We rent cleaning machines to owners of farm and factory roofs with solar panels. Units stay out for a season, then go to the next site, and nobody treats them gently.

1. We need a robot that brushes rooftop solar panels dry and unattended. There is no water on the roof. 150 units a year.
2. Panels measure 1,650 x 992 mm and stand in columns at a pitch of 1,010 mm, short sides facing the free strip. Their glass lies 90 mm above the roof, up to 8 mm higher or lower. Columns run up to 9 m from the strip.
3. Every panel is to be swept over its whole face.
4. Roofs are level to 10 degrees, with the strip at the top edge. The glass is often wet with dew.
5. Only that strip, 500 mm wide, is free. Roof clamps there take M8 bolts.
6. Thirty full columns an hour; two hours on a charge at a mean 200 W, on a 25.6 V supply. It recharges from the site's charger without help.
7. At most 2.2 m long for the hoist, and 1 m above the roof.
8. At most 100 kg, including whatever is fixed to the roof along the first 3 m. Nothing over 25 kg may rest on the glass.
9. It must not slide off the roof when power fails or it loses its grip. A stop button must be within reach on anything that moves about on its own.
10. Parked, it stays put in gusts of 30 m/s.
11. One person changes the battery with one hand tool, also while it is parked.
12. Mid-priced. The maker is a sheet-metal and machine shop that builds in small batches. Our volume doesn't pay for moulds, and its press brake folds up to 1.5 m.

The designer's answer:

**One strip, nine metres of glass**

The free strip lies on one side only, and that decides the layout. A brush bridge over the whole column needs support at its far end, where there is no room. It is also too limp: 9 m of 60 x 60 x 2 aluminium tube carrying 34 N/m sags 5wL⁴/384EI, about 160 mm. A free-roaming cleaner needs no bridge, but on wet glass at 10 degrees nothing holds it.

So I split the machine. A carriage runs on a track in the strip. A brush head leaves it, cleans one column, comes back and is carried on to the next. The rails stand at a gauge of 400 mm. From the panels' edge to the far rail's outside is 445 mm, inside the 500.

The brush is 1,100 mm long against a panel width of 992, so it overlaps both sides. The head's rear is 1,152 mm long and docks in a 1,222 mm bay between the carriage's wheels. That sets a wheelbase of 1,402 mm and a carriage of 1,900 mm.

**Getting out, and never sliding off**

Gravity can't send the head out on a level roof, so two wheels drive it. Wheels alone can't hold it either. At 10 degrees the head's 200 N pull downhill with 35 N, and with a dew friction of 0.1 the driven wheels hold about 17 N. A winch rope therefore holds the head at all times, through a self-braked worm gearmotor.

Going out on the level, the wheels pull 45 N of rope, cable and rolling drag and about 15 N of brush. Each drive gives 4.3 N m on a 50 mm radius, 172 N together, so grip is the limit. The driven wheels carry about 170 N and need a friction of 60/170 = 0.35. I choose a soft, siped silicone tread and slow the brush if the wheels slip.

The winch gives 15 N m on a rope radius of 50.4 mm, rated at 290 N. Dragging a dead head uphill on locked wheels takes about 200 x 0.6 + 35 = 155 N. Steel rope of 3 mm weighs some 0.35 N/m, and at 10 N over 10 m it sags wL²/8T = 440 mm and scrapes the glass. Fibre rope at 0.06 N/m sags 75 mm and stays clear. It pulls at the height of the head's axles, so the winch can't rear the head.

Power follows by cable. At 25.6 V the head would need over 12 A, which loses more than 5 V in two 1 mm² cores. I step up to 48 V and 6.4 A, which loses about 2.8 V. A spring reel pays the cable out at a constant 32 N. At 0.57 N/m it sags 220 mm, so the reel must sit high. That makes the hood the tallest thing, 856 mm above the roof.

The brush turns at 300 rpm. The head can press it down with about 30 N. At a friction of 0.5 that takes 30 x 0.5 x 0.055 = 0.8 N m, against 3 N m available.

**Picking the head up**

Between columns the head must leave the glass. A ramp onto a platform would need a floor under the full 453 mm depth of the head's covers, hung out over the panels. I use two lances like a forklift's. Their 25 mm bars enter acetal guides with windows 31 wide and 45 high, so the head docks with the glass 10 mm high or low. A 50 mm stroke then takes up 10 and lifts 40.

Half the head's weight on each lance, 270 mm out, gives 27 N m. Even if the 16 mm spigot with its M8 thread took all of it, that is about 72 MPa. Each lift swings it by 36 either way; doubled for the shoulder's notch, that is 72 against a fatigue strength of about 95 for 6061-T6. The self-locking actuator gives 500 N for some 230 N of head and slide. Two profile rails guide it, and a magnet keeps the head docked.

Lifted, the head hangs about 160 mm outside the wheels: 32 N m of tipping against 98 N m from the 50 kg carriage. It also sags the frame, so the long beams get a hollow keel and are 60 mm deep. I expect about 2 mm of sag, to be measured.

**Wind on the rails**

At 30 m/s the pressure is 540 Pa. On 0.72 m² of side with a drag factor of 1.3 that is 505 N, 240 mm above the rails: 121 N m. Suction on the deck adds about 38. The weight leaves 66 N m to resist on a level roof and about 48 at 10 degrees, so four steel hooks under the rail lips take the rest, up to 150 N on each of the two windward ones.

Along the track the gust pushes with about 290 N. One braked axle grips with only 170 N or so, so a 12 mm bolt drops into the end stop at the charger.

Travel takes little force. The 19.1 N m motor, through 14 and 21 teeth, gives about 420 N and 272 mm/s; the tyres slip long before that.

**What a small-batch shop can make**

At 150 a year, covers are laser-cut and folded 5052 sheet, 1.5 mm on the carriage and 1.2 mm on the head, welded where folds can't close them and powder coated. The frames are slotted 6063 profile, with the main joints screwed into the beams' ends. Plates are 6 or 8 mm 6061. Shafts are 303 stainless, which needs no plating outdoors. The belt and chain guards have awkward shapes, so they are sintered in PA12 without a mould. Two sections need extrusion dies of their own: the rail, which is track, lip and foot in one, and the keeled beam.

Motors, reel, bearings, actuator and all electronics but the controller board are bought, sealed where they face the weather. The carriage's leads plug into one junction box, from which a conduit with the battery's supply and one harness go up to the control box.

**Building and mending it**

The track is bolted down first. Its rails are all alike. They meet over a tie, 1 mm apart for the heat, and are set flush and bolted to it, so the track can run on along the roof. But 28 K of warming lengthens a rail by that 1 mm, so the gap and the play at the bolts have to be worked out for a hot roof. The carriage grows from its frame: axles and drive, the winch tower as a unit, lift, battery bay, covers, reel and control box. The head is built separately and pushed onto the lances. Once the front wheel's arm at the belt end, the guard and the belt are off, the brush drops out of its slots, bearings and all, after four screws. The battery slides out through an end hatch with four screws, and the end stop is notched so that this also works when parked.

**Check against the brief**

The model that follows lacks the rail clamp, idle wheels, end brushes and taller guide windows named below, and rail joints worked out for a hot roof. These, the pricing and the grip test on wet glass hold up its release.

- Reach 9 m: met. The brush gets 10.3 m from the panels' near edge.
- Whole face swept: missed. The docked brush stands 282 mm inside the near edge and touches 23 mm to each side, so about 260 mm beside the track stay dirty. That is the price of a brush at the head's outer edge. A short brush at each end of the carriage must sweep them in passing and follow the glass 8 mm up and down; drive and mass have to be worked out.
- Glass 8 mm high or low: met by calculation for fresh bristles, with 10, but not shown for worn ones. As they wear, the front wheels are set higher. At 8 mm the front guides would sit about 4 mm lower, which leaves only 6 on low glass. So the slots end at 3 mm, which leaves 10 - 1.5 = 8.5 but retires brushes sooner. That is only 0.5 to spare, before any tolerance, so taller guide windows have to be worked out and docking on low glass is to be tried.
- Roof to 10 degrees, with dew: missed at a friction of 0.1, which gives 17 N of the 60. A friction of 0.35 on wet glass is my main worry and is to be tested. If it fails, may a dew sensor make the robot wait for dry glass?
- Strip and M8 clamps: met, with 445 mm and 9 mm holes.
- Thirty columns an hour: met by calculation. Out, back, creeping in, lifting and moving on take about 90 s, or 40 an hour.
- Two hours: 25.6 V x 20 Ah / 200 W = 2.56 h. The mean draw is to be tested.
- Charging: sprung contacts on the end stop do it unattended. Met.
- Size: met, with 1.91 m and 0.86 m for the robot. Rails of 3.1 m would be too long for the hoist, so each side has two of 1.55 m, with a fifth tie under their joint.
- Mass: I budget 70 kg for the robot and 13 kg for a 3.1 m track length, 83 in all, and 20 for the head, of the 25 allowed on the glass. The end brushes, rail clamp and idle wheels come on top, with 17 kg left for them. To be weighed.
- Not sliding off: met by the rope and the winch's power-off brake. The head pulls with 35 N at 10 degrees. The load cell in the line breaks at 1.5 kN, and behind the 60:1 worm the brake feels 0.03 N m.
- Stop buttons: met. Carriage and head have one each, and either cuts all drives.
- Gusts: to be tested at the charger, missed elsewhere. There only the braked axle holds, with 170 N against 290, so the robot must be home before a storm. A spring-closed rail clamp must hold it wherever it strands; its grip on wet rails has to be worked out for 290 N.
- Battery: met, with one 3 mm key.
- Shop: the longest fold is 1.3 m and there are no moulds. Met.
- A season of rough use: not shown. Wear of brush, tyres, rope and head cable, and knocks in transport, need endurance and drop tests.
- Price: not costed. Parts, dies and shop hours must be priced before release.

One weak spot remains. On an array's first or last column one of the head's front wheels hangs free, and I estimate that the centre of mass then stays as little as 4 mm inside the other three wheels before the cable's pull helps. An idle wheel behind each end of the brush, on the head's own column, must catch it without unloading the driven wheels; its height and mount have to be worked out.

design.py (build123d, millimetres) builds the pieces and their assembly, and ends with product, the parts list, where each made piece names the folder of its shop programs. Its other words: bodies: what moves as one, the first standing still; joins: how the copies of a body hold; joints: a tree, each at 0 in the pose drawn; stops: copies that meet at the end of a range; couples: gears, screws, belts and cables; cables: drawn only; order: each copy with the way it comes from, and how far; show: about six seconds of the product at work; stands: false if it is held, hung or bolted down; mounted: what a wall, door or bench holds; yearly: how many are made in a year; spec: the ratings, loads, sizes and flows of such a product; drives: what moves each axis; tools: tool points with their payload. Part 1 of 5:

FILE: design.py
"""Rooftop solar panel cleaning robot: a rail carriage with a winched, self-driven brush head.

x runs across the track (the modules lie toward -x), y along it, z up from the roof.
"""
import math
from collections import namedtuple

from build123d import *


SIDES = (-1, 1)
X, Y, Z = Vector(1, 0, 0), Vector(0, 1, 0), Vector(0, 0, 1)


def polar(r, degrees, about=(0, 0)):
    return about[0] + r * math.cos(math.radians(degrees)), about[1] + r * math.sin(math.radians(degrees))


def circle_of(count, d, start=0, about=(0, 0)):
    return [polar(d / 2, start + 360 * k / count, about) for k in range(count)]


def grid_of(du, dv, about=(0, 0)):
    return [(about[0] + s * du / 2, about[1] + t * dv / 2) for s in SIDES for t in SIDES]


# ---- Standards
PITCH = {3: 0.5, 4: 0.7, 5: 0.8, 6: 1, 8: 1.25}
TAP_DRILL = {3: 2.5, 4: 3.3, 5: 4.2, 6: 5, 8: 6.8}
DRILL_POINT = math.tan(math.radians(31))
CLEAR = {3: 3.4, 4: 4.5, 5: 5.5, 6: 6.6, 8: 9}
CLINCH_HOLE = {4: 5.4, 5: 6.4}
CAP_HEADS = {3: (5.5, 2.5), 4: (7, 3), 5: (8.5, 4), 6: (10, 5)}  # ISO 4762: across, key
BUTTON_HEADS = {4: (7.6, 2.2, 2.5), 5: (9.5, 2.75, 3), 6: (10.5, 3.3, 4), 8: (14, 4.4, 5)}  # ISO 7380: across, high, key
HEXAGON_HEADS = {6: (10, 4)}  # ISO 4017: across the flats, high
KEY_DEPTH = {4: (2.5, 1.8), 5: (3, 2.3), 6: (3.5, 2.8)}  # DIN 6885: in the shaft, in the hub
SLIP = 0.02  # play of a shaft in a hub or bearing
BEAM, SLOT, CORE, CORE_THREAD = 30, 8.2, 6.8, 26  # slotted profile 30 x 30, slot 8
HALF = BEAM / 2
GROMMET_HOLE, SWITCH_HOLE = 20, 22.5

# ---- Track: it runs on along the roof; one section is drawn, between end stops
TRACK, GAUGE, RAIL, RAIL_FOOT, RAIL_FLANGE = 3100, 400, 40, 18, 3
FOOT_H, FOOT_T, TIE, TIE_WALL, TIE_HOLES = 40, 3, 40, 2, (-11, 0, 11)
# The rails are all alike and short enough for the hoist. They meet over a tie, whose outer holes take their ends; elsewhere its middle one serves.
RAIL_PITCH, RAIL_GAP = TRACK / 2, 1
RAIL_Z = FOOT_H + TIE
RAIL_TOP = RAIL_Z + RAIL
TIE_YS = [(k - 2) * RAIL_PITCH / 3 for k in range(5)]
TIE_BOLT_YS = [*(y for y in TIE_YS if y), TIE_HOLES[0], TIE_HOLES[2]]
RAIL_BOLT_X = (GAUGE - RAIL - RAIL_FOOT) / 2
STOP_T, STOP_BASE, STOP_H, STOP_W, STOP_BOLT, STOP_STRIP, STOP_POST = 4, 110, 180, 372, 88, 65, (68, 178)
END_BUFFER_D, END_BUFFER_L = 25, 30
STOP_NECK = (140, 144)  # x and z of the notch that leaves the parked carriage's hatch free; the buffer's blow goes into the wide root
CHARGE_X, CHARGE_Z, CHARGE_HOLES, CHARGE_PAD_T, INLET_X, INLET_Z = 160, 215, 60, 10, 95, 120
CHARGE_ZS = [CHARGE_Z + s * CHARGE_HOLES / 2 for s in SIDES]
MODULE_L, MODULE_W, MODULE_H, MODULE_PITCH = 1650, 992, 40, 1010
MODULE_EDGE, MODULE_Y, GLASS_Z = -225, 70, 90

# ---- Carriage covers
SKIN = 1.5
LENGTH, WIDTH, SKIRT_Z, DECK_Z = 1900, 366, 131, 400
DECK_GAP, BAY, LIP, ARCH_R = 222, 1222, 15, 68
HOOD_L, HOOD_H, HOOD_OVERHANG, HOOD_LIP, HOOD_FLANGE = 344, 456, 194, 93, 31
HOOD_SCREW_X, HOOD_SCREW_Y, DECK_SCREW_X = 152, 189, 100
TAIL_SCREW_Y, TAIL_GAP = 80, 6.5
BOX_L, BOX_W, BOX_H, BOX_Y, BOX_WALL, LID_H, BOX_BOSS = 340, 224, 160, 775, 3, 22, 8
BOX_PANEL, BOX_PANEL_AT = (240, 86, 0.6), (-24, 76)  # the sunk field in the box's front wall
BOX_SCREWS = grid_of(180, 290)
CONDUIT_D, CONDUIT_COVER, CONDUIT_BOX, VENT = 16, (813, 371), (124, 43), (-55, 30)
HARNESS_D, HARNESS_AT, HARNESS_GLAND, HARNESS_WAY = 16, (-52, 91), 25, 36  # through the box's floor
SWITCH_SPOTS = [(835, 345), (900, 345)]  # stop button and isolator in the far cover's aisle wall
HATCH, HATCH_Z, HATCH_LAP = (240, 218), 265, 18  # in the far end wall, for battery, fuses and plugs; its sill lies under the battery
HATCH_SCREWS = grid_of(HATCH[0] + HATCH_LAP, HATCH[1] - 2 * HATCH_LAP, (0, HATCH_Z))

# ---- Carriage frame and running gear
BEAM_X, WHEEL_D, WHEEL_W, WHEEL_X, AXLE_Y, RIM_D = 160, 130, 35, 182, 701, 98
TYRE_FLAT = 0.4  # the carriage's weight flattens its tyres by this much
AXLE_Z = RAIL_TOP + WHEEL_D / 2 - TYRE_FLAT
AXLE_D, WHEEL_BORE, WHEEL_HUB_L = 20, 15, 28
PILLOW_H, PILLOW_HOLES, PILLOW_FOOT, UNIT_HOLE = 28, 80, 9, 10  # KP004
FRAME_TOP = AXLE_Z - PILLOW_H
FRAME_Z = FRAME_TOP - HALF
LONG_L, CROSS_L, TOP_L = LENGTH - 2 * SKIN, 2 * BEAM_X - BEAM, 356
KEEL_H, KEEL_WALL, KEEL_FLOOR, KEEL_Y = 30, 2, 3, 885  # with their keels the long beams sag 2 under the lifted head
TOWER_Y, BAY_Y, INNER_Y, OUTER_Y = 124, 475, 765, 880  # cross beams
CROSS_YS = sorted(s * y for s in SIDES for y in (TOWER_Y, BAY_Y, INNER_Y, OUTER_Y))
TOP_Z = DECK_Z - SKIN - HALF
ROLLER_D, ROLLER_L, ROLLER_Y, PIN_D, PIN_L, PIN_HEAD = 38, 34, 925, 16, 32, (24, 2)
HOOK_T, HOOK_SCREW_XS, HOOK_GAP, HOOK_TOE = 4, (105, 130), 2.5, 10  # the frame's sag raises the hooks by less than 1
SENSOR_D, SENSOR_L, SENSOR_T, SENSOR_OUT, SENSOR_DROP, SENSOR_HOLES = 18, 45, 2, 25, 24, 36
SENSOR_SPOTS = [(55, -OUTER_Y - HALF, -1), (-55, OUTER_Y + HALF, 1), (70, BAY_Y + HALF, 1)]  # two limits and the tie counter
# The limits pass 5 over the steel end stops and are blind to the aluminium ties; the counter passes 4 over the ties.
SENSOR_ZS = [*[RAIL_Z + RAIL_FLANGE + STOP_T + 5] * 2, RAIL_Z + 4]
CLAMP_X, CLAMP_FOOT, CLAMP_YS = 68, 4, (-BAY_Y, -TOWER_Y, TOWER_Y, BAY_Y)  # for the harness
PARK_X, PARK_OUT, PARK_D, PARK_HOLE, PARK_STROKE = 30, 22, 12, 16, 15  # the bolt locks the parked carriage to the end stop
PARK_TIP, PARK_CASE, PARK_SCREWS, PARK_SOCKET = -45, (36, 40, 54), 54, (4, -18)

# ---- Travel drive
CHAIN_PITCH, SMALL_TEETH, LARGE_TEETH, CHAIN_CENTRES, CHAIN_ANGLE = 9.525, 14, 21, 135.3, 155  # 06B-1, 46 links
TRAVEL_Y, TRAVEL_Z = polar(CHAIN_CENTRES, CHAIN_ANGLE, (-AXLE_Y, AXLE_Z))
TRAVEL_X, TRAVEL_T, TRAVEL_SIZE, TRAVEL_HOLES, TRAVEL_PILOT, TRAVEL_SHAFT = -56, 4, 90, 74, 40, 15
TRAVEL_FOOT_XS, SPROCKET_X, SPROCKET_L = (-35, 10), -66, 22
SMALL_HUB, LARGE_HUB, TOOTH_W, CHAIN_PLATE = 30, 40, 5.3, (4.1, 4.2)  # the chain stands so far beside its teeth and over its pitch line
GUARD_WALL, GUARD_ROOM, GUARD_WIDE, GUARD_BOSS = 2.5, 4.5, 24, 16  # room for the chain's tensioning and for its connecting link
GUARD_SPOTS = {"upper": [(-762, 262), (-815, 295)], "lower": [(-799, 182), (-877, 232)]}

# ---- Winch tower
PLATE_T, TOWER_FRONT, TOWER_BACK, TOWER_ARM, TOWER_TOP = 6, -45, 177, 125, 615
PLATE_Y = TOWER_Y - HALF - PLATE_T
TOWER_SCREW_XS, POST_SCREW_ZS = (-25, 45, 125), (200, 340)
POST_X, POST_Y, POST_Z, POST_L = TOWER_FRONT + HALF, PLATE_Y - HALF, 165, 195
DRUM_X, DRUM_Z, DRUM_D, DRUM_BORE, DRUM_L = 95, 240, 100, 76, 140
GROOVE_PITCH, GROOVE_R, GROOVE_DEPTH = 3.3, 1.6, 1.1  # round, to DIN 15061
FLANGE_D, FLANGE_T, FLANGE_HUB, FLANGE_PCD = 112, 6, 16, 86
DRUM_SHAFT, WORM_BORE, WORM_L, WORM_HOLES, WORM_PILOT = 20, 14, 62, 64, 36
UNIT_HOLES, UNIT_FOOT, UNIT_L, INSERT_SUNK = 71, 8, 23, 0.5  # KFL004
# A fibre rope of 0.06 N/m: at 10 N it hangs 30 over the glass at full reach, and it can't scratch.
ROPE_D, ROPE_TURNS = 3, 38  # 6.6 turns stay on the drum at full reach, and leave 8 N of the winch's peak 500 N to the clamp
ROPE_R = (DRUM_D + ROPE_D) / 2 - GROOVE_DEPTH
ROPE_CLAMP, ROPE_CLAMP_R, ANCHOR_D, ANCHOR_ANGLE = (20, 16, 4), 44, 4, -25
CLAMP_GROOVE, CLAMP_GAP, ROPE_FLAT = 1.2, 0.8, 3.6  # the clamp bears on the rope alone, squeezes it from 3 to 2, and still stands clear of the flange
KEEPER_D, KEEPER_NECK, KEEPER_R, KEEPER_ANGLES, KEEPER_THREAD = 25, 15, 65, (0, 225), 16  # they stand 0.6 over the turns, so none can cross
ROPE_ROLLER_AT, ROPE_ROLLER_D, ROPE_ROLLER_L, SPINDLE_HEX = (12, 272), 50, 200, 11  # the rope bends round 18 of its diameters, and slides on nothing
# A drawbar spring between rope and load cell takes up what winch and wheels differ by: 0.4 N/mm, half closed at 10 N, solid from 20 N.
DRAWBAR_D, DRAWBAR_COIL, DRAWBAR_TURNS, COIL_WIRE = 15, (30, 80), 19, 1.2
DRAWBAR_WIRE, DRAWBAR_LOOP, DRAWBAR_L = 1.6, 5.2, 115
WAY_AT, WAY_SIZE = (112, 169), (44, 18)
REEL_X, REEL_Z, REEL_D, REEL_W, REEL_RING, REEL_WOUND = -55, 548, 390, 120, 310, 220
REEL_FOOT, REEL_HOLES, REEL_T, REEL_BRACKET_H, REEL_LEG = 143, 80, 3, 124, 33
REEL_SCREW_X, REEL_SCREW_DZ = 165, 50
# The head cable weighs 0.57 N/m. The reel's 32 N hold it 45 over the glass at full reach, so it rubs nowhere, and rewinding lifts only 2 N on a roof of 15 degrees.
REEL_ENCODER, REEL_ENCODER_AT = (36, 24, 14), (30, -50)

# ---- Dock lift
# The lances work as a forklift's do. Lowered, they hang free in the head's guides, so that the head stands on its wheels
# wherever the glass lies within FLOAT of its height; then they rise to the guides' roofs, and lift the head by the rest of the stroke.
STROKE, FLOAT = 50, 10
GUIDE_L, GUIDE_Z, GUIDE_HOLES, GUIDE_H = 130, 245, 60, 28  # size 15 profile rail
BLOCK_Z, BLOCK_HOLES = 217, 26
SLIDE_T, SLIDE_TOP, SLIDE_W, SLIDE_SCREW_YS, ROPE_NOTCH_Z = 8, 246, 214, (-95, -30, 30, 95), 192
SLIDE_X = TOWER_FRONT - GUIDE_H - SLIDE_T
LIFT_L, LIFT_H, LIFT_T, LIFT_THREAD = 600, 30, 20, 14  # solid bar: the lances twist it with 27 N m each
LANCE_Y, LANCE_Z, LANCE_D, LANCE_L, LANCE_TAPER, LANCE_TIP, LANCE_SPIGOT = 280, 173.5, 25, 323, 18, 10, 16
BUFFER_D, BUFFER_L, BUFFER_SQUEEZE = 20, 25, 2  # the head squeezes the buffers before it meets the magnet
MAGNET_D, MAGNET_L, MAGNET_Y, MAGNET_Z, MOUNT_L, STUD_L = 40, 20, 5, 220, 15, 8  # the magnet stands on a rubber mount
DOCK_SENSOR_D, DOCK_SENSOR_L, DOCK_SENSOR_Y, DOCK_SENSOR_BACK = 12, 50, 48, 5
SLEEVE_COLLAR, SLEEVE_L, EYE_D, EYE_W = 14, 36, 10, 21
EYE_OUT = (SLEEVE_COLLAR + SLEEVE_L) / 2
ACTUATOR_X, ACTUATOR_Y, ACTUATOR_L = SLIDE_X + EYE_OUT, TOWER_Y + HALF + EYE_OUT, TOP_Z - LANCE_Z

# ---- Battery and electrics
BATTERY, TRAY_T, STRAP_SCREW_X = (225, 154, 71), 2, 132
# The battery slides in under the strap, which stays put with the junction box, as far as the tray's lip. The hatch holds it there by a channel and a foam pad.
STRAP_GAP, BATTERY_STOP, BATTERY_STOP_Z = 4.5, (200, 32), 164
PAD, PAD_T, PAD_GAP = (150, 24), 6, 4  # the hatch squeezes the foam by a third
BATTERY_Y, BATTERY_Z = (INNER_Y + OUTER_Y) / 2, FRAME_TOP + TRAY_T
STRAP_TOP = BATTERY_Z + BATTERY[2] + STRAP_GAP + TRAY_T
BOARD, BOARD_HOLES, BOARD_HOLE, STANDOFF_H, BOARD_PLATE = (100, 130, 1.6), (90, 120), 3.2, 12, (204, 316, 3)
EAR_T = 3
UNITS = {"Driver": (60, 90, 30), "Contactor": (44, 50, 60), "Fuse holder": (24, 56, 28), "Radio": (34, 50, 24),
         "Terminal strip": (30, 70, 36), "Gyro": (34, 50, 22), "Junction box": (90, 180, 70),
         "Step-up converter": (80, 100, 44), "Step-down converter": (32, 46, 22)}  # across, between the ears, high
STEP_UP = ("Step-up converter", -30, BAY_Y, 90)  # on a cross beam
BOX_UNITS = [("Driver", -66, -72, 0), ("Driver", 0, -100, 0), ("Driver", 66, -72, 0), ("Contactor", -68, 36, 0),
             ("Fuse holder", -24, 36, 0), ("Radio", 24, -8, 90), ("Terminal strip", -53, 124, 90)]
BOX_BOARD = (44, 76)
SOCKET_L, SOCKET_PITCH, SOCKET_D = 12, 36, {"signal": 12, "power": 20, "harness": 28}
# The junction box's sockets, row by row: the way that they face, their size, and their places across and up or along the face
SOCKET_ROWS = [(-Y, "power", 52, ("converter", "actuator", "winch", "travel", "reel")), (-Y, "signal", 18, ("counter", "magnet", "dock", "near limit", "reel encoder")),
               (Y, "power", 52, ("battery", "main fuse", "charging fuse", "charging")), (Y, "signal", 18, ("far limit", "bolt")),
               (Z, "power", 24, (None, None, "isolator in", "isolator out")), (Z, "signal", -20, (None, None, None, "stop")),
               (Z, "harness", -10, ("conduit", None)), (-X, "harness", 38, ("harness",))]

# ---- Head: u and w are x and z from the brush's axis
BRUSH_D, BRUSH_L, BRUSH_Y, BRUSH_BODY, BRUSH_CORE, BANDS, BAND_W, TUFTS = 110, 1100, 95, 62, 40, 40, 17, 18
HEAD_WHEEL_D = 100
HEAD_X, HEAD_Z = -572, GLASS_Z + HEAD_WHEEL_D / 2
SHELL = 1.2
HEAD_NEAR, HEAD_FAR, FRONT_U, BACK_U, TOP_W = -576, 724, -50, 205, 158
CHAMFER, FRONT_W, CAP_W, KINK_U = (54, 49), 29, -2, 1
REAR_TOP, REAR_W, RECESS_U, WING_U, REAR_U, RECESS_Y, STEP_Y = 157, 62, 237, 304, 403, 68, 350
NOSE_Y, NOSE_W, NOSE_D, NOSE_HUB = -509, 40, 48, 40
EDGE_SENSOR_YS, EDGE_SENSOR_OUT, PROBE_D, PROBE_L = (-556, 714), 28, 8, 45  # they look down at the glass, ahead of the wheels
JOURNAL_D, JOURNAL_END, JOURNAL_T, SPIGOT_L, SPIGOT_BORE, CORE_WALL = 20, 12, 5, 36, (31, 30), 1.5
JOURNAL_L, IDLE_L, PULLEY_L = 39, 34, 22
BRUSH_PIN, BRUSH_PIN_L, BRUSH_PIN_IN = 5, 60, BRUSH_L / BANDS  # it alone ties the roller to its core, so the plastic is free to grow
GAUGE_U, GAUGE_W, GAUGE_SCREW_WS, GAUGE_SPACER = 4, 22, (70, 104), 32
GAUGE_SETTING = (-2, 3)  # the gauge wheels are set so far down and up, for the bristles' pressure and wear; higher, the lances would miss the guides on low glass
BRUSH_ENDS = (BRUSH_Y - BRUSH_L / 2, BRUSH_Y + BRUSH_L / 2)
PLATE_GAP = 31  # from the roller's end to the head plate
HEAD_BEAM_L = BRUSH_L + 2 * PLATE_GAP
HEAD_BEAMS = [(35, TOP_W - SHELL - HALF), (BACK_U - SHELL - HALF, REAR_W + HALF)]
REAR_BEAM_U = HEAD_BEAMS[1][0]
PULLEY_TEETH, PULLEY_D, BELT_W, BELT_T = 24, 37, 15, 2.2  # HTD 5M
BRUSH_CENTRES, BRUSH_ANGLE, WHEEL_CENTRES, WHEEL_ANGLE, DRIVE_U = 140, 42, 115, 66, 215  # 400-5M, 350-5M
BRUSH_MOTOR, WHEEL_MOTOR = polar(BRUSH_CENTRES, BRUSH_ANGLE), polar(WHEEL_CENTRES, WHEEL_ANGLE, (DRIVE_U, 0))
MOTOR_PILOT, MOTOR_PCD, MOTOR_FLANGE, BELT_SETTING = 28, 52, 62, 0.8  # each motor shifts in its holes to tension its belt
# Both wheel drives are alike and face +y, so that both wheels run on the head's own column. On an array's first or last column
# one gauge wheel hangs free, and the centre of mass stays within the other three wheels
DRIVE_YS, DRIVE_T, DRIVE_SCREW_YS, DRIVE_WHEEL_W = (-415, 440), 4, (-48, -24), 30
DRIVE_FOOT_US, DRIVE_RELIEF_R = (-27, 19), 16  # the bracket's neck carries the whole drive, so its bend relief curves away from it
DRIVE_RIM_D, SIPES = 84, 40  # a soft, siped tread grips dewy glass
HUB_D, HUB_L, HUB_FLANGE, HUB_PCD, HUB_PILOT, BEARING = 36, 40, (60, 8), 48, 34, (12, 28, 8)  # 6001-2RS
PULLEY_OFF = DRIVE_T + 4
BELT_GUARD_R, BELT_GUARD_T, BELT_GUARD_BOSS, BELT_GUARD_LID, BELT_GUARD_SCREWS = 24, 2, 10, PULLEY_L + 5, [(84, s * 33) for s in SIDES]
BRUSH_GUARD_R, BRUSH_GUARD_SCREWS = 35, [(36, 36), (176, -26)]  # it takes in the motor's screws too
HEAD_TRAY_T, TRAY_FLANGE, TRAY_Y, TRAY_SCREW_YS = 3, 30, 330, (-302, -258, 60, 258, 302)
REAR_SCREW_YS, REAR_SCREW_W, HOOD_SCREW_YS = (110, 310), 81, (-345, 500, 650)
LUG_T, LUG_YS, LUG_ACCESS = 2, (-280, 520), 13
DOCK_GUIDE, DOCK_US, DOCK_HOLES, DOCK_MOUTH = (20, 66, 56), (115, 250), 46, 2  # one guide on each side of the head's centre of mass
DOCK_WINDOW = (LANCE_D + 6, LANCE_D + 2 * FLOAT)
RAMP, RAMP_ANGLE, RAMP_THROAT, RAMP_HOLES, RAMP_CBORE = (120, 16, 32), 20, (268, 2), 70, (11, 8)  # they catch the lances from 50 aside
# The rope pulls at the height of the axles, so that the winch's 290 N can't rear the head, and nearly in line with the drum's last turn
TOW_T, TOW_AT, TOW_ANGLE, TOW_Y, TOW_WEB_Y, TOW_TAB, TOW_SCREW_YS = 4, (230, -7), 15, -45, -65, 40, (-88, -110)
CELL_D, CELL_L, ROPE_WAY_U, ROPE_WAY_YS = 24, 22, 336, (-66, -24)
GLAND_AT, GLAND_D, GLAND_SLEEVE, HEAD_CABLE_D = (273, 30), 16, 36, 7
LATCH_T, LATCH_YS, LATCH_TOP, LATCH_SCREWS = 3, (-18, 62), 114, [(366, y) for y in (-4, 48)]
HEAD_UNITS = [("Driver", 275, 112, 90), ("Driver", 275, 185, 90), ("Driver", 363, 150, 0), ("Gyro", 345, 280, 90), ("Step-down converter", 345, -300, 90)]
CASE, CASE_AT, CASE_WALL, CASE_FOOT, CASE_FEET = (134, 190, 72), (324, -170), 2.5, 5, grid_of(100, 94, (0, 24))  # for the head's board and strip
CASE_BOARD, CASE_STRIP, CASE_BOSS, CASE_SCREWS = (0, -20), (0, 66), 6, grid_of(CASE[0] - 12, CASE[1] - 12)
CASE_SOCKETS = [(-X, "power", 22, ("cell", "far tracker", "drivers", "head cable")), (-X, "signal", 53, ("near edge", "far edge", "stop", "bus")),
                (-Y, "signal", 53, ("near tracker", "converter", None))]
# A tracker follows the joint on each side of the head's column; on an outer column, the tracker and the edge sensor of the inner side steer and stop it
TRACKER, TRACKER_YS, TRACKER_SCREWS = (34, 60, 24), [MODULE_Y + s * MODULE_PITCH / 2 for s in SIDES], 78
TRACKER_U, TRACKER_ARM_T, TRACKER_SOCKET = 142, 3, (-16, -16)  # the near one hangs on an arm, ahead of the wheel drive
HEAD_STOP, HOOD_WAY = (262, 115), (-235, 120)
CLIP_YS, CLIP_W, CAP_CLIP = (-420, -100, 160, 420, 660), 125, (90, 120)  # for the edge sensors' leads
HEAD = Pos(HEAD_X, 0, HEAD_Z)

# ---- Ranges
# The brush lies at the head's outer edge and the modules begin at the rail, so the 260 beside the track, where the head docks, are not swept.
END_GAP = END_BUFFER_L + BUTTON_HEADS[8][1]  # a buffer meets the screw in a long beam's end
TRAVEL = (TRACK - LENGTH) / 2 - STOP_T - END_GAP
REACH = 10000
DOCK = SLIDE_X - BUFFER_L + BUFFER_SQUEEZE - HEAD_X - REAR_U
LATCH_U = SLIDE_X - MOUNT_L - MAGNET_L - HEAD_X - DOCK


# ================================================================ sketch and feature helpers

PLANES = {"x": (Plane.YZ, 1, X), "y": (Plane.XZ, -1, Y), "z": (Plane.XY, 1, Z)}


def outline(points):
    """A polygon through (u, v) or (u, v, corner radius)."""
    spots, corners = [Vector(p[0], p[1]) for p in points], []
    for k, (p, at) in enumerate(zip(points, spots)):
        if len(p) < 3 or not p[2]:
            corners.append((at, None, at))
            continue
        back, on = (spots[k - 1] - at).normalized(), (spots[(k + 1) % len(spots)] - at).normalized()
        half = math.acos(back.dot(on)) / 2
        run, crown = p[2] / math.tan(half), p[2] / math.sin(half) - p[2]
        corners.append((at + back * run, at + (back + on).normalized() * crown, at + on * run))
    edges = []
    for (start, crown, end), (following, _, _) in zip(corners, corners[1:] + corners[:1]):
        if crown is not None:
            edges.append(Edge.make_three_point_arc(start, crown, end))
        if (following - end).length > 1e-6:
            edges.append(Edge.make_line(end, following))
    return Face(Wire(edges))


def oblong(u0, v0, u1, v1, r=0):
    return outline([(u0, v0, r), (u1, v0, r), (u1, v1, r), (u0, v1, r)])


def centred(du, dv, r=0, about=(0, 0)):
    return oblong(about[0] - du / 2, about[1] - dv / 2, about[0] + du / 2, about[1] + dv / 2, r)


def disc(d, about=(0, 0)):
    return Face(Wire.make_circle(d / 2, Plane(origin=about)))


def folded(points, t):
    """The section of a folded sheet: points run along one face, the metal lies to their left, inner radius t."""
    spots = [Vector(*p) for p in points]
    ways = [(b - a).normalized() for a, b in zip(spots, spots[1:])]
    this, other = [], []
    for at, before, after in zip(spots, ways[:1] + ways, ways + ways[-1:]):
        turn = before.cross(after).Z
        radii = (0, 0) if abs(turn) < 1e-9 else (2 * t, t) if turn > 0 else (t, 2 * t)
        across = at + Z.cross(before + after) * (t / (1 + before.dot(after)))
        this.append((at.X, at.Y, radii[0]))
        other.append((across.X, across.Y, radii[1]))
    return outline(this + other[::-1])


def hexagon(flats):
    return outline(circle_of(6, flats / math.cos(math.pi / 6)))


def loop(r0, r1, centres):
    """The outline round two wheels, one at the origin and one further along u."""
    lean = math.degrees(math.acos((r0 - r1) / centres))
    a, b, c, d = polar(r0, lean), polar(r0, -lean), polar(r1, -lean, (centres, 0)), polar(r1, lean, (centres, 0))
    return Face(Wire([Edge.make_three_point_arc(a, (-r0, 0), b), Edge.make_line(b, c),
                      Edge.make_three_point_arc(c, (centres + r1, 0), d), Edge.make_line(d, a)]))


def slab(axis, sketches, start, end, mode=Mode.ADD):
    """Extrudes sketches along an axis, from start to end. u, v are y, z along x; x, z along y; x, y along z."""
    plane, sign, way = PLANES[axis]
    sketches = sketches if isinstance(sketches, list) else [sketches]
    extrude([plane.offset(sign * min(start, end)) * s for s in sketches], amount=abs(end - start), dir=way, mode=mode)


def cut(axis, sketches, start, end):
    slab(axis, sketches, start, end, Mode.SUBTRACT)


def holes(axis, spots, d, start, end):
    cut(axis, [disc(d, spot) for spot in spots], start, end)


def turned(profile, mode=Mode.ADD):
    """Revolves a profile of (r, z) or (r, z, corner radius) about z."""
    revolve(Plane.XZ * outline(profile), Axis.Z, mode=mode)


def drill_depth(d, thread):
    return thread + 3 * PITCH[d]


def tapped(spots, z, way, d, thread):
    """Blind tapped holes along z, from the face at z into the way (1 or -1), with the drill's point."""
    r, deep = TAP_DRILL[d] / 2, drill_depth(d, thread)
    profile = [(0, 0), (d / 2, 0), (d / 2, thread), (r, thread), (r, deep), (0, deep + r * DRILL_POINT)]
    hole = Solid.revolve(Plane.XZ * outline([(u, z + way * v) for u, v in profile]), 360, Axis.Z)
    add([hole.moved(Location(spot)) for spot in spots], mode=Mode.SUBTRACT)


def key_seats(seats):
    """DIN 6885 seats on the +x side of a shaft along z: (shaft diameter, key width, key length, z of its middle)."""
    for d, width, length, z in seats:
        cut("x", centred(width, length, width / 2, (0, z)), d / 2 - KEY_DEPTH[width][0], d / 2 + 1)


def keyed_bore(d, width, start, end):
    holes("z", [(0, 0)], d, start, end)
    cut("z", oblong(0, -width / 2, d / 2 + KEY_DEPTH[width][1], width / 2), start, end)


def seat(at, out, along=None):
    """The place whose z points out of a face at a point, with its x along a given way."""
    return Location(Plane(origin=at, z_dir=out, x_dir=along or (X if abs(out.Z) > 0.5 else Z)))


def opposite(part):
    """The piece for the other end of the machine."""
    with BuildPart() as p:
        add(mirror(part, Plane.XZ, mode=Mode.PRIVATE))
    return p.part


# ================================================================ track

RAIL_LIP = 26
RAIL_SECTION = [(-RAIL / 2 - RAIL_FOOT, 0), (20, 0), (20, RAIL), (2, RAIL), (1, RAIL - 1), (-1, RAIL - 1), (-2, RAIL), (-20, RAIL),
                (-20, RAIL_LIP), (-8, RAIL_LIP), (-8, RAIL_FLANGE), (-RAIL / 2 - RAIL_FOOT, RAIL_FLANGE)]
RAIL_HOLLOW = [(-6, 2.5), (18, 2.5), (18, 37), (-18, 37), (-18, 28), (-6, 28)]
RAIL_HOLE_YS = [s * y for s in SIDES for y in (RAIL_PITCH / 6, RAIL_PITCH / 2 - STOP_BOLT, RAIL_PITCH / 2 - TIE_HOLES[2])]


def make_rail():
    """An end stop fits either end."""
    half = (RAIL_PITCH - RAIL_GAP) / 2
    with BuildPart() as p:
        slab("y", outline(RAIL_SECTION), -half, half)
        cut("y", outline(RAIL_HOLLOW), -half, half)
        holes("z", [(RAIL_BOLT_X - GAUGE / 2, y) for y in RAIL_HOLE_YS], CLEAR[6], 0, RAIL_FLANGE)
    return p.part


def make_tie():
    with BuildPart() as p:
        Box(GAUGE + RAIL, TIE, TIE)
        Box(GAUGE + RAIL, TIE - 2 * TIE_WALL, TIE - 2 * TIE_WALL, mode=Mode.SUBTRACT)
        holes("z", [(s * RAIL_BOLT_X, y) for s in SIDES for y in TIE_HOLES], CLEAR[6], -TIE / 2, TIE / 2)
    return p.part


def make_roof_foot():
    with BuildPart() as p:
        slab("x", folded([(-62, 0), (-22, 0), (-22, FOOT_H - FOOT_T), (20, FOOT_H - FOOT_T)], FOOT_T), -20, 20)
        holes("z", [(0, y) for y in TIE_HOLES], CLEAR[6], FOOT_H - FOOT_T, FOOT_H)
        holes("z", [(0, -46)], CLEAR[8], 0, FOOT_T)  # for the roof's own clamp
    return p.part


def make_end_stop():
    """Origin: the underside of the base, at the track's end."""
    floor = RAIL_Z + RAIL_FLANGE
    with BuildPart() as p:
        slab("x", folded([(-STOP_BASE, 0), (0, 0), (0, STOP_H)], STOP_T), -STOP_W / 2, STOP_W / 2)
        cut("y", [oblong(x, -1, s * STOP_W, STOP_H) for x, s in zip(STOP_POST, SIDES)], STOP_STRIP - STOP_BASE, 0)
        cut("y", oblong(0, STOP_NECK[1] - floor, STOP_NECK[0], 2 * STOP_H, 3), -STOP_T, 0)
        holes("z", [(s * RAIL_BOLT_X, -STOP_BOLT) for s in SIDES], CLEAR[6], 0, STOP_T)
        holes("y", [(BEAM_X, FRAME_Z - floor)], CLEAR[6], -STOP_T, 0)
        holes("y", [(CHARGE_X, z - floor) for z in CHARGE_ZS], CLEAR[4], -STOP_T, 0)
        holes("y", [(INLET_X, INLET_Z - floor)], SWITCH_HOLE, -STOP_T, 0)
        holes("z", [(PARK_X, OUTER_Y + HALF + PARK_OUT + TRAVEL - TRACK / 2)], PARK_HOLE, 0, STOP_T)
    return p.part


# ================================================================ slotted beams, all along z

SLOT_LIP, SLOT_FLOOR, CROSS_HOLE, CROSS_CBORE = 12.8, 6, 8.5, 14.5
SLOT_SIDE = [(-SLOT / 2, HALF), (-SLOT / 2, SLOT_LIP), (-8.25, SLOT_LIP), (-8.25, 10.2), (-SLOT / 2, SLOT_FLOOR),
             (SLOT / 2, SLOT_FLOOR), (8.25, 10.2), (8.25, SLOT_LIP), (SLOT / 2, SLOT_LIP), (SLOT / 2, HALF), (HALF - 1, HALF), (HALF, HALF - 1)]
BEAM_SECTION = [(c * u + s * v, c * v - s * u) for c, s in ((1, 0), (0, 1), (-1, 0), (0, -1)) for u, v in SLOT_SIDE]
BEAM_BORES = [(CORE, (0, 0)), *((4.2, spot) for spot in grid_of(23, 23))]
# The long beams' profile carries a hollow keel on its +v side, which points down.
KEEL_V = HALF + KEEL_H
KEEL_SECTION = [(HALF - 1, KEEL_V), (HALF, KEEL_V - 1), *BEAM_SECTION[len(SLOT_SIDE):-2], (-HALF, KEEL_V - 1), (1 - HALF, KEEL_V)]
KEEL_HOLLOW = [*SLOT_SIDE[:-2], (HALF - KEEL_WALL, HALF), (HALF - KEEL_WALL, KEEL_V - KEEL_FLOOR), (KEEL_WALL - HALF, KEEL_V - KEEL_FLOOR), (KEEL_WALL - HALF, HALF)]


def beam(length, tapped_ends=False, section=BEAM_SECTION):
    with BuildPart() as p:
        slab("z", outline(section), -length / 2, length / 2)
        cut("z", [disc(d, spot) for d, spot in BEAM_BORES], -length / 2, length / 2)
        for s in SIDES if tapped_ends else ():
            holes("z", [(0, 0)], 8, s * length / 2, s * (length / 2 - CORE_THREAD))
    return p.part


def make_long_beam():
    """The keel is milled away at both ends, for the hooks and the guide rollers. Its holes locate the cross beams, whose screws bear on its core."""
    profile = beam(LONG_L, True, KEEL_SECTION)
    with BuildPart() as p:
        add(profile)
        cut("z", outline(KEEL_HOLLOW), -LONG_L / 2, LONG_L / 2)
        cut("y", [oblong(-HALF, s * KEEL_Y, HALF, s * LONG_L / 2) for s in SIDES], HALF, KEEL_V)
        holes("x", [(0, z) for z in CROSS_YS], CROSS_HOLE, -HALF, HALF)
        holes("x", [(0, z) for z in CROSS_YS], CROSS_CBORE, SLOT_FLOOR, HALF)
    return p.part


def make_cross_beam():
    return beam(CROSS_L, True)


def make_top_beam():
    return beam(TOP_L)


def make_post():
    return beam(POST_L)


def make_head_beam():
    return beam(HEAD_BEAM_L, True)


# ================================================================ carriage covers

CORNER_GAP, RELIEF = 0.3, 0.6


def cover():
    """The far cover without the holes for its electrics. Origin: the middle of the deck's plane."""
    w, end, start, low, bend = WIDTH / 2, LENGTH / 2, DECK_GAP / 2, SKIRT_Z - DECK_Z, 2 * SKIN
    with BuildPart() as p:
        slab("y", folded([(w, low), (w, 0), (-w, 0), (-w, low)], SKIN), start, end - bend)
        slab("x", folded([(end, low), (end, 0), (end - 20, 0)], SKIN), -w + bend, w - bend)
        slab("z", [oblong(s * w, end - bend, s * (w - SKIN), end) for s in SIDES], low, -bend - RELIEF)
        slab("y", oblong(-w + SKIN + CORNER_GAP, low, w - SKIN - CORNER_GAP, -bend - RELIEF), end - SKIN, end)
        cut("x", oblong(0, low, BAY / 2, -LIP), -w, -w + SKIN)  # the head's bay
        arch = AXLE_Z - DECK_Z + ARCH_R
        cut("x", outline([(AXLE_Y - ARCH_R, low), (AXLE_Y + ARCH_R, low), (AXLE_Y + ARCH_R, arch, ARCH_R), (AXLE_Y - ARCH_R, arch, ARCH_R)]), -w, w)
        holes("y", [(s * BEAM_X, FRAME_Z - DECK_Z) for s in SIDES], CLEAR[8], end - SKIN, end)
        holes("z", [(s * DECK_SCREW_X, TOWER_Y) for s in SIDES], CLEAR[6], -SKIN, 0)
        holes("z", [(s * HOOD_SCREW_X, HOOD_SCREW_Y) for s in SIDES], CLINCH_HOLE[5], -SKIN, 0)
    return p.part


def make_near_cover():
    return opposite(cover())


def make_far_cover():
    end, plain = LENGTH / 2, cover()
    with BuildPart() as p:
        add(plain)
        holes("z", [(x, BOX_Y + y) for x, y in BOX_SCREWS], CLINCH_HOLE[5], -SKIN, 0)
        holes("x", [(CONDUIT_COVER[0], CONDUIT_COVER[1] - DECK_Z)], GROMMET_HOLE, -WIDTH / 2, -WIDTH / 2 + SKIN)
        holes("x", [(y, z - DECK_Z) for y, z in SWITCH_SPOTS], SWITCH_HOLE, WIDTH / 2 - SKIN, WIDTH / 2)
        cut("y", centred(*HATCH, 5, (0, HATCH_Z - DECK_Z)), end - SKIN, end)
        holes("y", [(x, z - DECK_Z) for x, z in HATCH_SCREWS], CLINCH_HOLE[5], end - SKIN, end)
        holes("y", [(CHARGE_X, z - DECK_Z) for z in CHARGE_ZS], CLEAR[4], end - SKIN, end)
        holes("y", [(CHARGE_X, CHARGE_Z - DECK_Z)], 12, end - SKIN, end)
        holes("z", [(HARNESS_AT[0], BOX_Y + HARNESS_AT[1])], HARNESS_WAY, -SKIN, 0)
    return p.part


def make_hatch():
    """u and v are the product's x and z."""
    with BuildPart() as p:
        slab("z", centred(HATCH[0] + 2 * HATCH_LAP, HATCH[1] + HATCH_LAP, 6, (0, HATCH_Z)), 0, SKIN)
        holes("z", HATCH_SCREWS, CLEAR[5], 0, SKIN)
    return p.part


HOOD_FRONT = -WIDTH / 2 - HOOD_OVERHANG


def make_hood_wrap():
    """Lip, roof and back of the hood."""
    w, half, tail = WIDTH / 2, HOOD_L / 2 - SKIN, DECK_GAP / 2 - 1
    with BuildPart() as p:
        slab("y", folded([(w, SKIRT_Z - DECK_Z), (w, HOOD_H), (HOOD_FRONT, HOOD_H), (HOOD_FRONT, HOOD_H - HOOD_LIP)], SKIN), -half, half)
        cut("x", [oblong(s * tail, SKIRT_Z - DECK_Z, s * half, 0.5) for s in SIDES], w - SKIN, w)
        holes("x", [(s * TAIL_SCREW_Y, FRAME_Z - DECK_Z) for s in SIDES], CLEAR[6], w - SKIN, w)
    return p.part


def make_far_cheek():
    w, face, bend = WIDTH / 2, HOOD_L / 2, 2 * SKIN
    with BuildPart() as p:
        slab("y", outline([(-w, bend), (w, bend), (w, HOOD_H, bend), (HOOD_FRONT, HOOD_H, bend), (HOOD_FRONT, HOOD_H - HOOD_LIP)]), face - SKIN, face)
        slab("x", folded([(face - SKIN, bend + 1), (face - SKIN, 0), (face + HOOD_FLANGE, 0)], SKIN), -w, w)
        holes("z", [(s * HOOD_SCREW_X, HOOD_SCREW_Y) for s in SIDES], CLEAR[5], 0, SKIN)
    return p.part


def make_near_cheek():
    return opposite(make_far_cheek())


# ================================================================ running gear

def chamfered(r, z, way, size=0.5):
    """Two profile points that break the edge at the end z of a diameter; way: 1 at an upper end, -1 at a lower one."""
    return [(r, z - way * size), (r - size, z)][::way]


AXLE_END = WHEEL_X + WHEEL_HUB_L - 0.5
AXLE_PROFILE = [*chamfered((WHEEL_BORE - SLIP) / 2, -AXLE_END, -1), ((WHEEL_BORE - SLIP) / 2, -WHEEL_X), *chamfered((AXLE_D - SLIP) / 2, -WHEEL_X, -1),
                *chamfered((AXLE_D - SLIP) / 2, WHEEL_X, 1), ((WHEEL_BORE - SLIP) / 2, WHEEL_X), *chamfered((WHEEL_BORE - SLIP) / 2, AXLE_END, 1)]
AXLE_KEYS = [*((WHEEL_BORE, 5, 20, s * (WHEEL_X + WHEEL_HUB_L / 2)) for s in SIDES), (AXLE_D, 6, 20, SPROCKET_X - SPROCKET_L / 2)]
END_THREAD = 13


def shaft(profile, keys=(), ends=(), thread=END_THREAD):
    """A solid turned piece with key seats; ends: (way, thread size) of the tapped holes in its end faces."""
    low, high = profile[0][1], profile[-1][1]
    with BuildPart() as p:
        turned([(0, low), *profile, (0, high)])
        key_seats(keys)
        for way, d in ends:
            tapped([(0, 0)], high if way > 0 else low, -way, d, thread)
    return p.part


def sleeve(outside, inside):
    """A hollow turned piece; both profiles run upward."""
    with BuildPart() as p:
        turned([*outside, *inside[::-1]])
    return p.part


def make_axle():
    return shaft(AXLE_PROFILE, AXLE_KEYS, [(s, 6) for s in SIDES])


PIN_OUTSIDE = [*chamfered(PIN_D / 2 - 0.05, 0, -1), (PIN_D / 2 - 0.05, PIN_L - PIN_HEAD[1]), (PIN_HEAD[0] / 2, PIN_L - PIN_HEAD[1]), *chamfered(PIN_HEAD[0] / 2, PIN_L, 1)]
PIN_INSIDE = [(CLEAR[6] / 2, 0), (CLEAR[6] / 2, PIN_L)]
ROLLER_PLAY = 0.25
ROLLER_SEAT = PIN_L - PIN_HEAD[1] - 2 * ROLLER_PLAY
ROLLER_OUTSIDE = [*chamfered(ROLLER_D / 2, 0, -1, 1), *chamfered(ROLLER_D / 2, ROLLER_L, 1, 2)]
ROLLER_INSIDE = [(PIN_D / 2, 0), (PIN_D / 2, ROLLER_SEAT), (PIN_HEAD[0] / 2 + 0.5, ROLLER_SEAT), (PIN_HEAD[0] / 2 + 0.5, ROLLER_L)]


def make_roller_pin():
    return sleeve(PIN_OUTSIDE, PIN_INSIDE)


def make_guide_roller():
    return sleeve(ROLLER_OUTSIDE, ROLLER_INSIDE)


def make_hook():
    """Reaches under the rail's lip. Origin: the middle of the cross beam's face."""
    inner, side, toe, top = HOOK_SCREW_XS[0] - 12, CROSS_L / 2 - 2, (GAUGE - RAIL) / 2 + 10, RAIL_Z + RAIL_LIP - HOOK_GAP - FRAME_Z
    with BuildPart() as p:
        slab("z", outline([(inner, 14, 3), (inner, -14, 3), (inner + 32, top - HOOK_TOE, 3), (toe, top - HOOK_TOE, 2), (toe, top, 2),
                           (BEAM_X + HALF, top, 3), (BEAM_X, -HALF - 4, 3), (side, -HALF - 4, 2), (side, 14, 3)]), -HOOK_T / 2, HOOK_T / 2)
        holes("z", [(x, 0) for x in HOOK_SCREW_XS], CLEAR[6], -HOOK_T / 2, HOOK_T / 2)
    return p.part


def make_sensor_bracket():
    with BuildPart() as p:
        slab("x", folded([(0, 13), (0, -SENSOR_DROP), (SENSOR_OUT + 17, -SENSOR_DROP)], SENSOR_T), -28, 28)
        holes("y", [(s * SENSOR_HOLES / 2, 0) for s in SIDES], CLEAR[6], 0, SENSOR_T)
        holes("z", [(0, SENSOR_OUT)], SENSOR_D + 0.5, -SENSOR_DROP, 0)
    return p.part


GUARD_TAPS = [(y - TRAVEL_Y, z - FRAME_TOP) for spots in GUARD_SPOTS.values() for y, z in spots]


def make_motor_bracket():
    """Origin: on the frame, under the gearmotor's face. Its slots tension the chain."""
    high, ys = TRAVEL_Z - FRAME_TOP, (-OUTER_Y - TRAVEL_Y, -INNER_Y - TRAVEL_Y)
    with BuildPart() as p:
        slab("y", folded([(-TRAVEL_T, high + 62), (-TRAVEL_T, 0), (80, 0)], TRAVEL_T), ys[0] - 16, ys[1] + 14)
        holes("x", [(0, high)], TRAVEL_PILOT + 0.4, -TRAVEL_T, 0)
        holes("x", grid_of(TRAVEL_HOLES, TRAVEL_HOLES, (0, high)), CLEAR[6], -TRAVEL_T, 0)
        cut("z", [centred(CLEAR[6], 14, CLEAR[6] / 2, (x - TRAVEL_X, y)) for x in TRAVEL_FOOT_XS for y in ys], 0, TRAVEL_T)
        holes("x", GUARD_TAPS, 4, -TRAVEL_T, 0)
    return p.part


def pitch_radius(teeth):
    return CHAIN_PITCH / 2 / math.sin(math.pi / teeth)


def chain_band(more):
    """The chain's pitch line, widened by more; the large sprocket is at the origin and the small one along u."""
    return loop(pitch_radius(LARGE_TEETH) + more, pitch_radius(SMALL_TEETH) + more, CHAIN_CENTRES)


def chain_guard(half):
    """One half of the chain's case, which parts through both shafts. Origin: on the near axle's axis, at the carriage's middle."""
    slant, bracket, side = Rot(Z=CHAIN_ANGLE), TRAVEL_X - TRAVEL_T, 1 if half == "lower" else -1
    outer, inner = (SPROCKET_X - SPROCKET_L + (TOOTH_W + s * GUARD_WIDE) / 2 for s in SIDES)
    room, spots = CHAIN_PLATE[1] + GUARD_ROOM, [(y + AXLE_Y, z - AXLE_Z) for y, z in GUARD_SPOTS[half]]
    with BuildPart() as p:
        slab("x", slant * chain_band(room + GUARD_WALL), outer - GUARD_WALL, inner + GUARD_WALL)
        for spot in spots:
            u, v = polar(math.hypot(*spot), math.degrees(math.atan2(spot[1], spot[0])) - CHAIN_ANGLE)
            foot = min(u, CHAIN_CENTRES)
            arm = Pos(foot, 0) * Rot(Z=math.degrees(math.atan2(v, u - foot))) * loop(8, 5.5, math.hypot(u - foot, v))
            slab("x", slant * arm, bracket - GUARD_BOSS - 3, bracket - GUARD_BOSS + 6)
        slab("x", [disc(11, spot) for spot in spots], bracket - GUARD_BOSS, bracket)
        cut("x", slant * chain_band(room), outer, inner)
        cut("x", [disc(LARGE_HUB + 2 * GUARD_ROOM), disc(SMALL_HUB + 4, polar(CHAIN_CENTRES, CHAIN_ANGLE))], inner, bracket)
        holes("x", [(0, 0)], AXLE_D + 2 * GUARD_ROOM, outer - GUARD_WALL, outer)
        holes("x", spots, CLEAR[4], bracket - GUARD_BOSS, bracket)
        holes("x", spots, 7.6, bracket - GUARD_BOSS - 3, bracket - GUARD_BOSS)
        cut("x", slant * oblong(-CHAIN_CENTRES, side * 0.25, 2 * CHAIN_CENTRES, -side * CHAIN_CENTRES), outer - GUARD_WALL, bracket)
    return p.part


def make_upper_guard():
    return chain_guard("upper")


def make_lower_guard():
    return chain_guard("lower")


# ================================================================ winch tower and lift

UNIT_SPOTS = [(0, s * UNIT_HOLES / 2) for s in SIDES]
KEEPER_SPOTS = [polar(KEEPER_R, angle, (DRUM_X, DRUM_Z)) for angle in KEEPER_ANGLES]
TOWER_SPOTS = [(x, z) for z in (FRAME_Z, TOP_Z) for x in TOWER_SCREW_XS]
POST_SPOTS = [(POST_X, z) for z in POST_SCREW_ZS]
REEL_SPOTS = [(REEL_SCREW_X, REEL_Z + s * REEL_SCREW_DZ) for s in SIDES]
WORM_SPOTS = grid_of(WORM_HOLES, WORM_HOLES, (DRUM_X, DRUM_Z))
WINCH_TAPS = {6: [(DRUM_X + u, DRUM_Z + v) for u, v in UNIT_SPOTS] + WORM_SPOTS}


def make_winch_plate():
    """u and v are the product's x and z."""
    low, notch, top = FRAME_Z - 13, CROSS_L / 2 - 2, TOP_Z + 13
    with BuildPart() as p:
        slab("z", outline([(TOWER_FRONT, low, 3), (notch, low, 3), (notch, FRAME_TOP + 6, 5), (TOWER_BACK, FRAME_TOP + 40, 3), (TOWER_BACK, TOWER_TOP, 3),
                           (TOWER_ARM + 20, TOWER_TOP, 3), (TOWER_ARM - 20, top, 10), (TOWER_FRONT, top, 3)][::-1]), 0, PLATE_T)
        holes("z", TOWER_SPOTS + POST_SPOTS + REEL_SPOTS + KEEPER_SPOTS, CLEAR[6], 0, PLATE_T)
        holes("z", [(DRUM_X, DRUM_Z)], WORM_PILOT + 0.4, 0, PLATE_T)
        cut("z", [centred(*WAY_SIZE, WAY_SIZE[1] / 2, WAY_AT), centred(70, 60, 12, (125, 330)), centred(40, 66, 12, (14, 218)), centred(40, 62, 12, (14, 324))], 0, PLATE_T)
        cut("z", Pos(*ROPE_ROLLER_AT) * hexagon(SPINDLE_HEX + 0.3), 0, PLATE_T)
        for d, spots in WINCH_TAPS.items():
            holes("z", spots, d, 0, PLATE_T)
    return p.part


BARREL_RELIEF, BARREL_THREAD = 6, 12
BARREL_OUTSIDE = [(DRUM_D / 2 - 3, -DRUM_L / 2), (DRUM_D / 2 - 3, BARREL_RELIEF / 2 - DRUM_L / 2), (DRUM_D / 2, BARREL_RELIEF - DRUM_L / 2),
                  (DRUM_D / 2, DRUM_L / 2 - BARREL_RELIEF), (DRUM_D / 2 - 3, DRUM_L / 2 - BARREL_RELIEF / 2), (DRUM_D / 2 - 3, DRUM_L / 2)]
BARREL_INSIDE = [(DRUM_BORE / 2, -DRUM_L / 2), (DRUM_BORE / 2, DRUM_L / 2)]
DRUM_SCREWS = circle_of(3, FLANGE_PCD, 60)
GROOVE_TURNS = math.floor(DRUM_L / GROOVE_PITCH)
ANCHOR_AT = polar(ROPE_R, ANCHOR_ANGLE)

def make_drum_barrel():
    """The rope's groove is a right-hand helix, which runs out into the relief at each end."""
    middle, start = DRUM_D / 2 - GROOVE_DEPTH + GROOVE_R, -GROOVE_TURNS * GROOVE_PITCH / 2
    with BuildPart() as turn:
        sweep(Plane.XZ * disc(2 * GROOVE_R, (middle, 0)), Edge.make_helix(GROOVE_PITCH, GROOVE_PITCH, middle), is_frenet=True)
    with BuildPart() as p:
        turned([*BARREL_OUTSIDE, *BARREL_INSIDE[::-1]])
        for s in SIDES:
            tapped(DRUM_SCREWS, s * DRUM_L / 2, -s, 4, BARREL_THREAD)
        add([Pos(Z=start + k * GROOVE_PITCH) * turn.part for k in range(GROOVE_TURNS)], mode=Mode.SUBTRACT)
    return p.part


FLANGE_OUTSIDE = [*chamfered(FLANGE_D / 2, -FLANGE_T, -1, 1), *chamfered(FLANGE_D / 2, 0, 1, 1), (DRUM_BORE / 2 - 0.05, 0),
                  *chamfered(DRUM_BORE / 2 - 0.05, 3, 1), (18, 3), *chamfered(18, FLANGE_HUB, 1)]
FLANGE_INSIDE = [(DRUM_SHAFT / 2, -FLANGE_T), (DRUM_SHAFT / 2, FLANGE_HUB - 0.5), (DRUM_SHAFT / 2 + 0.5, FLANGE_HUB)]


def make_drum_flange():
    """The rope's end comes out through the anchor hole of the far one, and is clamped to its outer face."""
    with BuildPart() as p:
        turned([*FLANGE_OUTSIDE, *FLANGE_INSIDE[::-1]])
        keyed_bore(DRUM_SHAFT, 6, -FLANGE_T, FLANGE_HUB)
        holes("z", DRUM_SCREWS, CLEAR[4], -FLANGE_T, 0)
        holes("z", [ANCHOR_AT], ANCHOR_D, -FLANGE_T, 0)
        holes("z", [(ROPE_CLAMP_R, 0)], 6, -FLANGE_T, 0)
    return p.part


DRUM_HALF = DRUM_L / 2 + FLANGE_T
# The shaft has two supports: the gearbox's own bearings, and a self-aligning unit that is screwed down last, where the shaft puts it.
SHAFT_STEP, SHAFT_END, SHAFT_TIP = -PLATE_Y - PLATE_T, -PLATE_Y - PLATE_T - WORM_L + 6, PLATE_Y + PLATE_T + UNIT_L + 1
DRUM_SHAFT_PROFILE = [*chamfered((WORM_BORE - SLIP) / 2, SHAFT_END, -1), ((WORM_BORE - SLIP) / 2, SHAFT_STEP),
                      *chamfered((DRUM_SHAFT - SLIP) / 2, SHAFT_STEP, -1), *chamfered((DRUM_SHAFT - SLIP) / 2, SHAFT_TIP, 1)]
DRUM_KEYS = [(WORM_BORE, 5, 20, SHAFT_END + 25), *((DRUM_SHAFT, 6, 20, s * (DRUM_HALF - 11)) for s in SIDES)]
SPACER_L = PLATE_Y + PLATE_T + INSERT_SUNK - DRUM_HALF
DRUM_SPACER = ([*chamfered(12, 0, -1, 0.3), *chamfered(12, SPACER_L, 1, 0.3)], [(DRUM_SHAFT / 2 + 0.1, 0), (DRUM_SHAFT / 2 + 0.1, SPACER_L)])
KEEPER_HALF = DRUM_L / 2 - 2
KEEPER_PROFILE = [*chamfered(KEEPER_NECK / 2, -PLATE_Y, -1), (KEEPER_NECK / 2, -KEEPER_HALF), *chamfered(KEEPER_D / 2, -KEEPER_HALF, -1, 1),
                  *chamfered(KEEPER_D / 2, KEEPER_HALF, 1, 1), (KEEPER_NECK / 2, KEEPER_HALF), *chamfered(KEEPER_NECK / 2, PLATE_Y, 1)]


def make_drum_shaft():
    return shaft(DRUM_SHAFT_PROFILE, DRUM_KEYS)


def make_drum_spacer():
    return sleeve(*DRUM_SPACER)


def make_rope_keeper():
    return shaft(KEEPER_PROFILE, ends=[(s, 6) for s in SIDES], thread=KEEPER_THREAD)


def make_reel_bracket():
    with BuildPart() as p:
        slab("z", folded([(REEL_LEG, PLATE_Y), (0, PLATE_Y), (0, -PLATE_Y), (REEL_LEG, -PLATE_Y)], REEL_T), -REEL_BRACKET_H / 2, REEL_BRACKET_H / 2)
        holes("x", grid_of(REEL_HOLES, REEL_HOLES), CLEAR[6], 0, REEL_T)
        holes("y", [(x - REEL_FOOT, z - REEL_Z) for x, z in REEL_SPOTS], CLEAR[6], -PLATE_Y, PLATE_Y)
    return p.part


BLOCK_SPOTS = [spot for s in SIDES for spot in grid_of(BLOCK_HOLES, BLOCK_HOLES, (s * POST_Y, BLOCK_Z))]
BUFFER_SPOTS = [(s * POST_Y, BLOCK_Z) for s in SIDES]
SLIDE_TAPS = {6: [*BUFFER_SPOTS, (MAGNET_Y, MAGNET_Z)]}
SLIDE_DRILLS = {CLEAR[4]: BLOCK_SPOTS, CLEAR[6]: [(y, LANCE_Z) for y in SLIDE_SCREW_YS]}


def make_slide_plate():
    """u and v are the product's y and z. The rope runs through its notch."""
    low, half, (left, right) = LANCE_Z - LIFT_H / 2, SLIDE_W / 2, ROPE_WAY_YS
    with BuildPart() as p:
        slab("z", outline([(-half, low, 3), (half, low, 3), (half, SLIDE_TOP, 3), (right, SLIDE_TOP, 3), (right, ROPE_NOTCH_Z, 12),
                           (left, ROPE_NOTCH_Z, 12), (left, SLIDE_TOP, 3), (-half, SLIDE_TOP, 3)]), 0, SLIDE_T)
        holes("z", [(DOCK_SENSOR_Y, MAGNET_Z)], DOCK_SENSOR_D + 0.5, 0, SLIDE_T)
        for d, spots in (*SLIDE_TAPS.items(), *SLIDE_DRILLS.items()):
            holes("z", spots, d, 0, SLIDE_T)
    return p.part


LIFT_TAPS = [(y, 0) for y in (*SLIDE_SCREW_YS, ACTUATOR_Y)]
LANCE_SPOTS = [(s * LANCE_Y, 0) for s in SIDES]


def make_lift_beam():
    """z = 0 is the face that the lances bear on."""
    with BuildPart() as p:
        Box(LIFT_L, LIFT_H, LIFT_T, align=(Align.CENTER, Align.CENTER, Align.MIN))
        holes("z", LANCE_SPOTS, LANCE_SPIGOT, 0, LIFT_T)
        tapped(LIFT_TAPS, LIFT_T, -1, 6, LIFT_THREAD)
    return p.part


SPIGOT_R, SPIGOT_END = LANCE_SPIGOT / 2 - 0.03, 0.5 - LIFT_T
LANCE_PROFILE = [*chamfered(SPIGOT_R, SPIGOT_END, -1, 1), (SPIGOT_R, 0), *chamfered(LANCE_D / 2, 0, -1), (LANCE_D / 2, LANCE_L - LANCE_TAPER), (LANCE_TIP / 2, LANCE_L)]
PIVOT_OUTSIDE = [*chamfered(10, 0, -1), (10, SLEEVE_COLLAR), (EYE_D / 2 - 0.03, SLEEVE_COLLAR), *chamfered(EYE_D / 2 - 0.03, SLEEVE_L, 1, 0.3)]
PIVOT_INSIDE = [(3.1, 0), (3.1, SLEEVE_L)]


def make_lance():
    return shaft(LANCE_PROFILE, ends=[(-1, 8)], thread=CORE_THREAD)


def make_pivot_sleeve():
    return sleeve(PIVOT_OUTSIDE, PIVOT_INSIDE)


# ================================================================ battery bay and control box

STRAP_SPOTS = grid_of(2 * STRAP_SCREW_X, OUTER_Y - INNER_Y)
STRAP_H, STRAP_L = STRAP_TOP - BATTERY_Z, OUTER_Y - INNER_Y + BEAM


def ears(kind, x, y, turn):
    """Where the two screws of an electrical unit sit."""
    return [polar(s * (UNITS[kind][1] / 2 + 6), turn + 90, (x, y)) for s in SIDES]


def make_battery_tray():
    """Open toward the hatch."""
    half = BATTERY[1] / 2 + TRAY_T
    with BuildPart() as p:
        slab("x", folded([(-half, 40), (-half, 0), (half, 0)], TRAY_T), -CROSS_L / 2 + 2, CROSS_L / 2 - 2)
        holes("z", STRAP_SPOTS, CLEAR[6], 0, TRAY_T)
    return p.part


def make_battery_strap():
    """Guides the battery and carries the junction box."""
    w, tip, top = BATTERY[0] / 2 + 0.5, CROSS_L / 2 - 2, STRAP_H - TRAY_T
    with BuildPart() as p:
        slab("y", folded([(-tip, 0), (-w, 0), (-w, top), (w, top), (w, 0), (tip, 0)], TRAY_T), -STRAP_L / 2, STRAP_L / 2)
        holes("z", STRAP_SPOTS, CLEAR[6], 0, TRAY_T)
        holes("z", ears("Junction box", 0, 0, 90), CLINCH_HOLE[4], top, STRAP_H)
    return p.part


BATTERY_STOP_Y = BATTERY_Y + BATTERY[1] / 2 + PAD_GAP
